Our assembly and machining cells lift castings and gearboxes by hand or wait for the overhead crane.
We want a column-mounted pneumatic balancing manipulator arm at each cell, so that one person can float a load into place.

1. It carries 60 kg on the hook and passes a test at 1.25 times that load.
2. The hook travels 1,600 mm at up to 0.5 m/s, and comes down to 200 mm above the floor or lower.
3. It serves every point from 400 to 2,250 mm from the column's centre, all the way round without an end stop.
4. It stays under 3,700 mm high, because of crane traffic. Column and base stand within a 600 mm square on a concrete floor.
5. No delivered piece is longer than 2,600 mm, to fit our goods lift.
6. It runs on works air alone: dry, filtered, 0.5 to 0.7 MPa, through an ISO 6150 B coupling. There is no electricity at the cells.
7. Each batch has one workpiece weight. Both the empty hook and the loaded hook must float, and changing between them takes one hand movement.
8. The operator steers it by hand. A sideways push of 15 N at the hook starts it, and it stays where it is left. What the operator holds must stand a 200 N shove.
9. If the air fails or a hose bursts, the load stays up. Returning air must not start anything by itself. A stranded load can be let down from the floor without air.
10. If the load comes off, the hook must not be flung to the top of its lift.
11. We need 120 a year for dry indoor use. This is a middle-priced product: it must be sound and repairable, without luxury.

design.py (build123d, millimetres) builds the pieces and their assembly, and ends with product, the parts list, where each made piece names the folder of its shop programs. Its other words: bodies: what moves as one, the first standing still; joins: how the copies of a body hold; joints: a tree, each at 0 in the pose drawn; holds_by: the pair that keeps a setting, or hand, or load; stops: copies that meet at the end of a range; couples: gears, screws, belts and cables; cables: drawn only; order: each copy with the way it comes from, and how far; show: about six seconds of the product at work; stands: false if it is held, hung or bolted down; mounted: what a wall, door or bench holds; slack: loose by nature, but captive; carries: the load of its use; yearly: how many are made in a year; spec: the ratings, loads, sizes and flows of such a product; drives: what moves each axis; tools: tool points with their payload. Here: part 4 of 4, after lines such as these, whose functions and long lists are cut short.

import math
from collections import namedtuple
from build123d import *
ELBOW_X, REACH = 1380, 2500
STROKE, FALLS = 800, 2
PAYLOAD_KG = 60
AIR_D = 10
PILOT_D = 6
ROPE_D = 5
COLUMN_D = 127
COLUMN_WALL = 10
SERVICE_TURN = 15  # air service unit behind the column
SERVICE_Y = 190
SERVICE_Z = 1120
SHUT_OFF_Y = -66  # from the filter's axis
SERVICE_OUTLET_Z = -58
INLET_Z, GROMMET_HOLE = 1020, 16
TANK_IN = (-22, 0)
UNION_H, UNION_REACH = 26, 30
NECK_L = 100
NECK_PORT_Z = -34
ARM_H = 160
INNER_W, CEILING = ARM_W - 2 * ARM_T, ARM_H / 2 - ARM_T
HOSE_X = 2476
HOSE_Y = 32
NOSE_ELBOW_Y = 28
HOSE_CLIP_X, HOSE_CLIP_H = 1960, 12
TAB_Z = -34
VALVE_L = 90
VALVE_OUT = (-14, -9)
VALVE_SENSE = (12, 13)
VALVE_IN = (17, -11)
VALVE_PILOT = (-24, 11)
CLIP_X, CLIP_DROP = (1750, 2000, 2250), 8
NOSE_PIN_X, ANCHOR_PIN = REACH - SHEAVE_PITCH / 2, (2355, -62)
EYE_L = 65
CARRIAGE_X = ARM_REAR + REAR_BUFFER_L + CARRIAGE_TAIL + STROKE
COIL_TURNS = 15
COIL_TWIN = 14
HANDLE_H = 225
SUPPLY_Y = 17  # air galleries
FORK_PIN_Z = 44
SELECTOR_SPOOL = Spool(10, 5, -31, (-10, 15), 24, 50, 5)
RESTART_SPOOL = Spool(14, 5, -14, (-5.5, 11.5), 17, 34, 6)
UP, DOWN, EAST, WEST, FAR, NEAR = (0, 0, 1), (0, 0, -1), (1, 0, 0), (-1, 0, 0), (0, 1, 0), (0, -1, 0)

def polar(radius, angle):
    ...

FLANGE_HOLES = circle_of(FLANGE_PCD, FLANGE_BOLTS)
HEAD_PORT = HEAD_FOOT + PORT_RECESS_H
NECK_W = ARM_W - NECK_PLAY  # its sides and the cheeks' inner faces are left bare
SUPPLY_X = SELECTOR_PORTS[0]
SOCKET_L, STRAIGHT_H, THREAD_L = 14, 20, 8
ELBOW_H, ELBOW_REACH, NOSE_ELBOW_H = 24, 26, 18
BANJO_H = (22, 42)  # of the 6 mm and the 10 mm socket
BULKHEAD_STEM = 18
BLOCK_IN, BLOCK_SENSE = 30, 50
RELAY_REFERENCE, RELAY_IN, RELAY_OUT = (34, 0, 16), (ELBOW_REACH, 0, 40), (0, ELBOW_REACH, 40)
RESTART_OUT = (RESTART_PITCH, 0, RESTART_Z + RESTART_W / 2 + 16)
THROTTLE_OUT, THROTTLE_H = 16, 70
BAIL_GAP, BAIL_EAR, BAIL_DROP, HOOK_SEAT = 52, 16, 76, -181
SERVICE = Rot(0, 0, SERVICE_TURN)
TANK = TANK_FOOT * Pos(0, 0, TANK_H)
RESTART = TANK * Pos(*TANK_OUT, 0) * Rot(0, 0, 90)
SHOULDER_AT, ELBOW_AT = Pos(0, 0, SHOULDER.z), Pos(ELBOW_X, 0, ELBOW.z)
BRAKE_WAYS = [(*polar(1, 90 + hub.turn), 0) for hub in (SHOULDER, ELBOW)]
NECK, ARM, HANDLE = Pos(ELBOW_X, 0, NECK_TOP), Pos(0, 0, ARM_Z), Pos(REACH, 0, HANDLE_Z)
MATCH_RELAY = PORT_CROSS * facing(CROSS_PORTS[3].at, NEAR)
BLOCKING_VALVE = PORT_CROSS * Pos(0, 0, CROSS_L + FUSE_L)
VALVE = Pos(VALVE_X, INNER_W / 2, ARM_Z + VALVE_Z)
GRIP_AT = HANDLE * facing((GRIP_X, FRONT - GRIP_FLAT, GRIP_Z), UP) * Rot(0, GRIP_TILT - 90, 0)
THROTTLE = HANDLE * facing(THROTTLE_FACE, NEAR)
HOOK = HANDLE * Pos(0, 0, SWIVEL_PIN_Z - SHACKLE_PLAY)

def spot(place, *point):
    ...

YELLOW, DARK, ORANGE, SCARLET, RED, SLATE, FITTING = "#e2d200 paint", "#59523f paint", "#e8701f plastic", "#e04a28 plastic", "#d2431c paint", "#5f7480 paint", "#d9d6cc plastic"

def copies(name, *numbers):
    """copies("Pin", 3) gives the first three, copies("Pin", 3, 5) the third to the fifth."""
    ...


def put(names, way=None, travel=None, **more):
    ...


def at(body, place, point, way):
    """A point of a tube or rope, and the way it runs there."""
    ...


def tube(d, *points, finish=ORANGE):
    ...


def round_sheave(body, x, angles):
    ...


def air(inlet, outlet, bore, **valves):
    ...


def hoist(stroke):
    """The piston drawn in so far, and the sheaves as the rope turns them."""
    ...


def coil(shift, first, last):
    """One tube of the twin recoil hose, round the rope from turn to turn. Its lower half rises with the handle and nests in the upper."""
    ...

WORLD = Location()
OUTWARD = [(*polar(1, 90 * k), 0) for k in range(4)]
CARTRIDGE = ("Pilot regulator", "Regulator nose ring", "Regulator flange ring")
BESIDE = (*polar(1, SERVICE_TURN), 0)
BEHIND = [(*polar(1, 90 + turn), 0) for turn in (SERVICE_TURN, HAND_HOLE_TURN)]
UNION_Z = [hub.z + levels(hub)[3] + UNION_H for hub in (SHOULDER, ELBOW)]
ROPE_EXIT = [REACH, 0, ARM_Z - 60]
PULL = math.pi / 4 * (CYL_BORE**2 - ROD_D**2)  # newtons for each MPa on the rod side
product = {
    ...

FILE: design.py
    # There is no electricity. The one supply is works air at 0.5 to 0.7 MPa, 260 Nl/min at peak, through the service unit's coupling.
    # Supply: filter regulator, check valve, shut-off, reservoir, restart valve, shoulder union, elbow union, neck block; from there to the
    #   main regulator and the match relay, and down the coil to the handle. The reservoir is drained by its cock.
    # Pilot, 0.026 or 0.29 MPa: a relieving regulator for the empty hook and one for the workpiece, selector, throttle, coil, main regulator.
    #   One of the two is always connected, and makes up for leaks. The throttle is set to 0.05 MPa, or 110 N at the hook, a second.
    # Work, 0.29 MPa at rated load: main regulator with its relief valve, blocking valve, flow fuse, port cross, rod side of the cylinder.
    #   Gauge, lowering valve and match relay are screwed into the cross, and so are open to the cylinder whatever has shut.
    # Match: the blocking valve is held open by supply air through the relay, which compares the cylinder with the main regulator's outlet. It
    #   passes once the outlet is within 0.01 MPa (23 N at the hook) of the cylinder or above it, and vents if the outlet falls 0.04 below.
    # Air failure: under 0.4 MPa the restart valve springs out and vents the jib. The blocking valve shuts, and the selector springs to "empty".
    #   Returning air stops at the restart valve until its knob is pushed. An empty hook then floats; a hanging load stays locked until
    #   the selector is pushed in and the pressure has risen to meet it.
    # Safety: if a tube bursts, or the knob is pulled with the load in the air, the front flow fuse stops the load and the relay locks it.
    #   The catch stops the carriage if the load drops off; the rear fuse only slows a rise that is too gentle to trip it.
    # Lock-out: the shut-off vents the supply, and the pilot bleeds off through the empty hook's regulator. The cylinder stays charged, as its
    #   gauge shows, until the lowering valve's button is pushed from below with a pole; that lets a hanging load down at 0.07 m/s.
    "cables": [
        tube(ROPE_D, at("outer arm", ARM, (ANCHOR_PIN[0] - EYE_L, 0, ANCHOR_PIN[1]), WEST), *round_sheave("piston", CARRIAGE_X, range(270, 60, -30)),
             *round_sheave("outer arm", NOSE_PIN_X, range(90, -30, -30)), at("outer arm", WORLD, ROPE_EXIT, DOWN),
             at("handle", HANDLE, (0, 0, HANDLE_H + FORK_PIN_Z + EYE_L), DOWN), finish="zinc steel"),
        tube(AIR_D, at("column", SERVICE, (0, SERVICE_Y + SHUT_OFF_Y, SERVICE_Z + SERVICE_OUTLET_Z), DOWN), at("column", TANK, (*TANK_IN, STRAIGHT_H), DOWN)),
        tube(AIR_D, at("column", RESTART, RESTART_OUT, UP),
             *[at("column", SERVICE, (0, y, INLET_Z), polar(-1, 90 + SERVICE_TURN)) for y in (COLUMN_D / 2 + 6, COLUMN_D / 2 - COLUMN_WALL - 6)],
             at("column", WORLD, (0, 0, INLET_Z + 50), UP), at("column", SHOULDER_AT, (0, 0, HEAD_PORT - STRAIGHT_H), UP)),
        tube(AIR_D, at("inner arm", WORLD, (UNION_REACH, 0, UNION_Z[0]), EAST), at("inner arm", WORLD, (130, 0, UNION_Z[0] + 16), (1, 0, 0.04)),
             at("inner arm", WORLD, (540, 0, UNION_Z[0] + 36), (1, 0, 0.1)),
             at("inner arm", WORLD, (1045, 0, UNION_Z[1] - 46), (1, 0, 0.2)), at("inner arm", WORLD, (ELBOW_X - UNION_REACH, 0, UNION_Z[1]), EAST)),
        tube(AIR_D, at("outer arm", NECK, (NECK_L / 2 + STRAIGHT_H, 0, NECK_PORT_Z), EAST), at("outer arm", ARM, (1650, -12, 117), (1, -0.06, -0.1)),
             at("outer arm", ARM, (HOSE_CLIP_X, -NOSE_ELBOW_Y, ARM_H / 2 + HOSE_CLIP_H), EAST),
             at("outer arm", ARM, (HOSE_X - ELBOW_REACH, -NOSE_ELBOW_Y, ARM_H / 2 + NOSE_ELBOW_H), EAST)),
        tube(AIR_D, at("outer arm", ARM, (HOSE_X, -NOSE_ELBOW_Y, ARM_H / 2 - BULKHEAD_STEM), DOWN),
             at("outer arm", ARM, (HOSE_X, -HOSE_Y, TAB_Z + BULKHEAD_STEM), DOWN)),
        tube(AIR_D, at("outer arm", ARM, (HOSE_X, -HOSE_Y, TAB_Z - 16), DOWN), *coil(-COIL_TWIN / 2, -0.25, COIL_TURNS - 0.5),
             at("handle", HANDLE, (SUPPLY_X, SUPPLY_Y, HANDLE_H + STRAIGHT_H), DOWN)),
        tube(AIR_D, at("outer arm", ARM, (HOSE_X, HOSE_Y, TAB_Z - 16), DOWN), *coil(COIL_TWIN / 2, -0.25, COIL_TURNS),
             at("handle", THROTTLE, (0, THROTTLE_H, THROTTLE_OUT), DOWN), finish=SCARLET),
        tube(AIR_D, at("outer arm", NECK, (0, NECK_W / 2 + STRAIGHT_H, NECK_PORT_Z), FAR), at("outer arm", VALVE, (-50, 95, 40), (4, 0, -3)),
             at("outer arm", VALVE, (VALVE_IN[0], STRAIGHT_H, VALVE_IN[1]), NEAR)),
        tube(PILOT_D, at("outer arm", ARM, (HOSE_X, HOSE_Y, TAB_Z + BULKHEAD_STEM), UP),
             at("outer arm", ARM, (HOSE_X, HOSE_Y, CEILING - CLIP_DROP - 30), UP),
             *[at("outer arm", ARM, (x, HOSE_Y, CEILING - CLIP_DROP), WEST) for x in (HOSE_X - 30, *CLIP_X[::-1], CLIP_X[0] - 20)],
             at("outer arm", VALVE, (VALVE_L / 2 + 12, *VALVE_PILOT), WEST), finish=SCARLET),
        tube(AIR_D, at("outer arm", VALVE, (VALVE_OUT[0] - ELBOW_REACH, BANJO_H[1], VALVE_OUT[1]), WEST),
             at("outer arm", BLOCKING_VALVE, (ELBOW_REACH, 0, BLOCK_IN), WEST)),
        tube(PILOT_D, at("outer arm", VALVE, (VALVE_OUT[0] - ELBOW_REACH, BANJO_H[0], VALVE_OUT[1]), WEST),
             at("outer arm", VALVE, (-180, BANJO_H[0], VALVE_OUT[1]), WEST), at("outer arm", MATCH_RELAY, RELAY_REFERENCE, WEST), finish=SCARLET),
        tube(PILOT_D, at("outer arm", VALVE, (VALVE_SENSE[0] - ELBOW_REACH, ELBOW_H, VALVE_SENSE[1]), WEST),
             at("outer arm", VALVE, (-180, ELBOW_H, VALVE_SENSE[1]), WEST), at("outer arm", MATCH_RELAY, RELAY_IN, WEST)),
        tube(PILOT_D, at("outer arm", MATCH_RELAY, RELAY_OUT, FAR), at("outer arm", MATCH_RELAY, (0, 75, RELAY_OUT[2]), FAR),
             at("outer arm", BLOCKING_VALVE, (0, -ELBOW_REACH, BLOCK_SENSE), DOWN)),
    ],
    # Screws without a locking nut, the shackle pin and the buffers' studs go in with medium threadlocker.
    # The rope is laid round the sheaves as they go in, and each tube is pushed home as its second fitting is placed.
    "order": [
        put("Base plate-1"), put("Lower tube-1", UP, 60), *[put(strut, way, 200) for strut, way in zip(copies("Base strut", 4), OUTWARD)],
        put("Tapped flange-1", UP, 40), *[put(rib, way, 60) for rib, way in zip(copies("Flange rib", 4), OUTWARD)],
        put(["Service bracket-1", *copies("Tank tab", 2)], BEHIND[0], 60),
        put(copies("Anchor stud", 8), UP, 100), put(copies("Levelling bolt", 4), UP, 80), put(copies("Anchor washer", 8), UP, 80),
        put(copies("Anchor nut", 8), UP, 80),
        put("Column grommet-1", BEHIND[0], 20), put("Service unit-1", DOWN, 70), put("Panel nut-1", UP, 60),
        {"group": "tank", "steps": [put("Reservoir-1"), put(["Restart body-1", "Restart spool-1"], UP, 20), put("Straight fitting-1", UP, 20),
            put("Drain cock-1", DOWN, 20)]},
        put("@tank", BEHIND[0], 60), put(copies("Tank screw", 2), BESIDE, 30),
        {"group": "upper column", "steps": [put("Spigot flange-1"), put("Upper tube-1", UP, 40), put("Tapped flange-2", UP, 40),
            *[put(rib, way, 60) for rib, way in zip(copies("Flange rib", 5, 12), OUTWARD * 2)]]},
        put("@upper column", UP, 60), *[put(bolt, path=[[0, 0, 40], [x, y, 0]]) for bolt, (x, y) in zip(copies("Flange bolt", 8), FLANGE_HOLES)],
        {"group": "shoulder spindle", "steps": [put("Shoulder spindle-1"), put("Spindle flange-1", UP, 380), put(copies("Head screw", 8), DOWN, 50),
            put("Spindle fitting-1", DOWN, 30), put("Shoulder seal-1", UP, 340), put("Shoulder foot cone-1", UP, 330)]},
        put("@shoulder spindle", UP, 80), put(copies("Flange bolt", 9, 16), UP, 50), put("Hand hole cap-1", BEHIND[1], 30),
        {"group": "inner arm", "steps": [
            put("Inner beam-1"), put("Shoulder hub-1", WEST, 100), put("Elbow hub-1", EAST, 100), put("Beam gusset-1", NEAR, 80),
            put("Shoulder foot cup-1", DOWN, 60), put("Elbow cup-1", DOWN, 60), put("Elbow seal-1", DOWN, 30),
            put("Shoulder grease ring-1", UP, 70), put("Elbow grease ring-1", UP, 60), put("Shoulder cup-1", UP, 70), put("Elbow cup-2", UP, 60),
            {"group": "elbow spindle", "steps": [put("Elbow spindle-1"), put("Elbow cone-1", UP, 240)]},
            put("@elbow spindle", DOWN, 270), put("Elbow cone-2", UP, 110), put("Elbow tab washer-1", UP, 90), put("Elbow nut-1", UP, 90),
            put("Safety collar-1", UP, 70), put("Collar screw-1", FAR, 19), put("Collar screw-2", NEAR, 19)]},
        # The shoulder's seal lies on a 3 mm horseshoe shim while the nut draws the hub down over it; the shim is then pulled out.
        put("@inner arm", UP, 350), put("Shoulder cone-1", UP, 120), put("Shoulder tab washer-1", UP, 100), put("Shoulder nut-1", UP, 100),
        put(copies("Hub cap", 2), UP, 70), put(copies("Small screw", 8), UP, 20),
        put(["Union stem-1", "Union elbow-1"], UP, 30), put(["Union stem-2", "Union elbow-2"], UP, 30),
        *[put(copy, way, 60) for k, (joint, way) in enumerate(zip(("Shoulder", "Elbow"), BRAKE_WAYS), 1)
          for copy in (f"{joint} plug-1", f"{joint} brake spring-1", f"Brake screw-{k}", f"Brake nut-{k}")],
        *[{"group": f"sheave {k}", "steps": [
            put(f"Sheave-{k}"), *[put([f"Outer ring-{n}", f"Inner ring-{n}"], NEAR, 40) for n in (2 * k - 1, 2 * k)], put(f"Circlip-{k}", NEAR, 20),
            put(f"{name} spacer-1", NEAR, 20), put(f"{name} spacer-2", FAR, 20)]} for k, name in ((1, "Carriage"), (2, "Nose"))],
        {"group": "carriage", "steps": [
            put("Carriage-1"), put("Rest pin-1", NEAR, 20), put("@sheave 1", UP, 140), put("Catch pawl-1", NEAR, 20), put("Pawl bush-1", NEAR, 20),
            put("Carriage pin-1", NEAR, 90), put("Pin washer-1", FAR, 30), put("Pin nut-1", FAR, 30),
            put(copies("Slide pad", 2), NEAR, 20), put(copies("Pad screw", 4), NEAR, 50), put(copies("Slide pad", 3, 4), FAR, 20),
            put(copies("Pad screw", 5, 8), FAR, 50)]},
        {"group": "hoist", "steps": [
            put(["Front cap-1", "Rear cap-1", "Barrel-1", *copies("Tie rod", 4), "Piston rod-1", "Piston seal-1", "Guide ring-1"]),
            {"group": "port cross", "steps": [put("Port cross-1"), put("Match relay-1", UP, 20), put("Lowering valve-1", DOWN, 20)]},
            put("@port cross", FAR, 20), put("Cylinder gauge-1", WEST, 20), put(copies("Flow fuse", 2), FAR, 20),
            put("Blocking valve-1", FAR, 20), put("Silencer-1", FAR, 20),
            put("Cylinder plate-1", EAST, 920), put(copies("Cylinder screw", 4), EAST, 40), put("Rear buffer-1", EAST, 20), put("Rod sleeve-1", EAST, 50),
            put("@carriage", EAST, 50), put("Rod washer-1", path=[[20, 0, 0], [0, 0, 50]]), put("Rod nut-1", path=[[16, 0, 0], [0, 0, 50]])]},
        {"group": "outer arm", "steps": [
            put("Near arm half-1"), put("Guide rail-1", FAR, 30), put("Catch rack-1", DOWN, 20),
            {"group": "far half", "steps": [put("Far arm half-1"), put("Guide rail-2", NEAR, 30)]}, put("@far half", FAR, 30),
            put("Nose plate-1", EAST, 20), put("Bulkhead-1", DOWN, 170), put(copies("End cleat", 2), WEST, 30),
            put(copies("Hose tab", 2), DOWN, 70), put("Neck cheek-1", NEAR, 30), put("Far cheek-1", FAR, 30), put(copies("Buffer tab", 2), UP, 20),
            put(copies("Plate dowel", 2), WEST, 20),
            put("Neck block-1", UP, 80), put(copies("Neck dowel", 2), NEAR, 40), put(copies("Neck dowel", 3, 4), FAR, 40),
            put(copies("Cheek screw", 2), NEAR, 40), put(copies("Cheek screw", 3, 4), FAR, 40),
            put("Neck O-ring-1", UP, 20), put("Straight fitting-2", EAST, 20), put("Straight fitting-3", FAR, 30),
            put("Elbow buffer-1", NEAR, 20), put("Elbow buffer-2", FAR, 20), put("Hose clip-1", UP, 20),
            put(copies("Tube clip", 3), path=[[0, -HOSE_Y, -20], [0, 0, -160]]),
            {"group": "regulator", "steps": [put("Main regulator-1"), put("Relief valve-1", EAST, 20)]},
            put("@regulator", path=[[0, -30, 0], [0, 0, -170]]),
            put(copies("Valve screw", 2), FAR, 20), put(["Outlet banjo-1", "Sensing elbow-1", "Straight fitting-4"], FAR, 30),
            put("Nose elbow-1", UP, 30), put("Fitting nut-1", path=[[0, 0, -20], [-60, NOSE_ELBOW_Y, 0], [0, 0, -160]]),
            put(["Supply union-1", "Pilot union-1"], DOWN, 60),
            *[put(nut, path=[[0, 0, 20], [-60, -side * HOSE_Y, 0], [0, 0, -120]]) for nut, side in zip(copies("Fitting nut", 2, 3), (-1, 1))],
            put("Front buffer-1", path=[[-12, 0, 0], [0, 0, -70]]), put("@hoist", WEST, 1120), put(copies("Plate screw", 4), WEST, 30),
            put("Rope guide-1", DOWN, 150), put(copies("Guide screw", 2), EAST, 30), put("@sheave 2", path=[[-27, 0, 0], [0, 0, -170]]),
            put("Nose pin-1", NEAR, 150), put("Rope eye-1", DOWN, 50), put(copies("Anchor spacer", 2), DOWN, 50), put("Nose pin-2", NEAR, 150),
            put(copies("Pin washer", 2, 3), FAR, 30), put(copies("Pin nut", 2, 3), FAR, 30)]},
        put("@outer arm", DOWN, 40), put(copies("Foot screw", 8), DOWN, 280), put("Bottom cover-1", DOWN, 30), put(copies("Cover screw", 8), DOWN, 20),
        {"group": "handle", "steps": [
            put("Handle body-1"), put(copies("Small plug", 2), EAST, 20), put(copies("Small plug", 3, 4), NEAR, 20),
            put(copies("Pipe plug", 2), DOWN, 20), put("Pipe plug-3", UP, 20),
            *[put([f"{name}-{k}" for name in CARTRIDGE], FAR, 40) for k in (1, 2)],
            put(["Selector body-1", "Selector spool-1", *copies("Selector O-ring", 4)], FAR, 20), put(copies("Selector screw", 2), FAR, 40),
            put(copies("Grip pin", 2), NEAR, 20), put("Grip-1", NEAR, 20), put("Grip screw-1", NEAR, 40),
            put("Straight fitting-5", UP, 20), put("Throttle-1", NEAR, 20),
            {"group": "load rod", "steps": [put("Load rod-1"), put("Rope fork-1", UP, 30), put("Cross pin-1", EAST, 40)]}, put("@load rod", UP, 290),
            put("Handle nut-1", DOWN, 50),
            put("Swivel body-1", DOWN, 50), put(["Thrust race-1", "Thrust washer-1"], DOWN, 80), put("Swivel nut-1", DOWN, 70),
            put("Nut pin-1", NEAR, 40), put("Grease nipple-1", NEAR, 20),
            put(["Hook bail-1", "Hook-1", "Hook latch-1", "Latch rivet-1"], DOWN, 40), put("Shackle pin-1", EAST, 100),
            put("Rope eye-2", UP, 50), put("Fork pin-1", NEAR, 60), put("Pin washer-4", FAR, 30), put("Pin nut-4", FAR, 30)]},
        put("@handle", NEAR, 200),
    ],
    "show": [
        {"move": {"selector": SELECTOR_SPOOL.stroke}, "seconds": 0.4},
        {"move": hoist(420), "seconds": 1.7},
        {"move": {"shoulder": -50, "elbow": 100, "hook swivel": 180}, "seconds": 1.6},
        {"move": hoist(120), "seconds": 1.2},
        {"move": {"selector": 0}, "seconds": 0.4},
        {"move": {**hoist(0), "shoulder": 0, "elbow": 0, "hook swivel": 0}, "seconds": 1.4},
    ],
    "carries": [{"on": ["Hook-1"], "newtons": round(PAYLOAD_KG * 9.81)}],
    "stands": False,
    "mounted": ["Base plate-1", *copies("Anchor stud", 8)],
    "spec": {
        "grams": 230000,
        "work": [{"drive": "piston", "by": "fluid", "out": "lift", "travel": FALLS * STROKE, "newtons": 650, "rated": round(0.35 * PULL)}],
        "loads": [{"on": "Hook-1", "newtons": round(1.25 * PAYLOAD_KG * 9.81), "way": DOWN, "at": spot(HOOK, 0, 0, HOOK_SEAT)},
                  {"on": "Grip-1", "newtons": 200, "way": DOWN, "at": spot(GRIP_AT, 0, 0, 100)},
                  {"in": "Reservoir-1", "bar": 7}, {"in": "Barrel-1", "bar": 4}],
        "flows": [
            air(spot(SHOULDER_AT, 0, 0, HEAD_PORT - STRAIGHT_H + 2), [UNION_REACH - 2, 0, UNION_Z[0]], 6),
            air([ELBOW_X - UNION_REACH + 2, 0, UNION_Z[1]], spot(NECK, NECK_L / 2 + STRAIGHT_H - 2, 0, NECK_PORT_Z), 6),
            air([ELBOW_X - UNION_REACH + 2, 0, UNION_Z[1]], spot(NECK, 0, NECK_W / 2 + STRAIGHT_H - 2, NECK_PORT_Z), 6),
            air(spot(RESTART, 0, 0, 2 - THREAD_L), spot(RESTART * Pos(0, 0, -2), *RESTART_OUT), 4, open={"restart": 0},
                shut={"restart": RESTART_SPOOL.stroke}),
            *[air(spot(HANDLE, SUPPLY_X, SUPPLY_Y, HANDLE_H + STRAIGHT_H - 2), spot(THROTTLE, 0, THROTTLE_H - 2, THROTTLE_OUT), 1, open={"selector": end})
              for end in (0, SELECTOR_SPOOL.stroke)],
        ],
    },
}
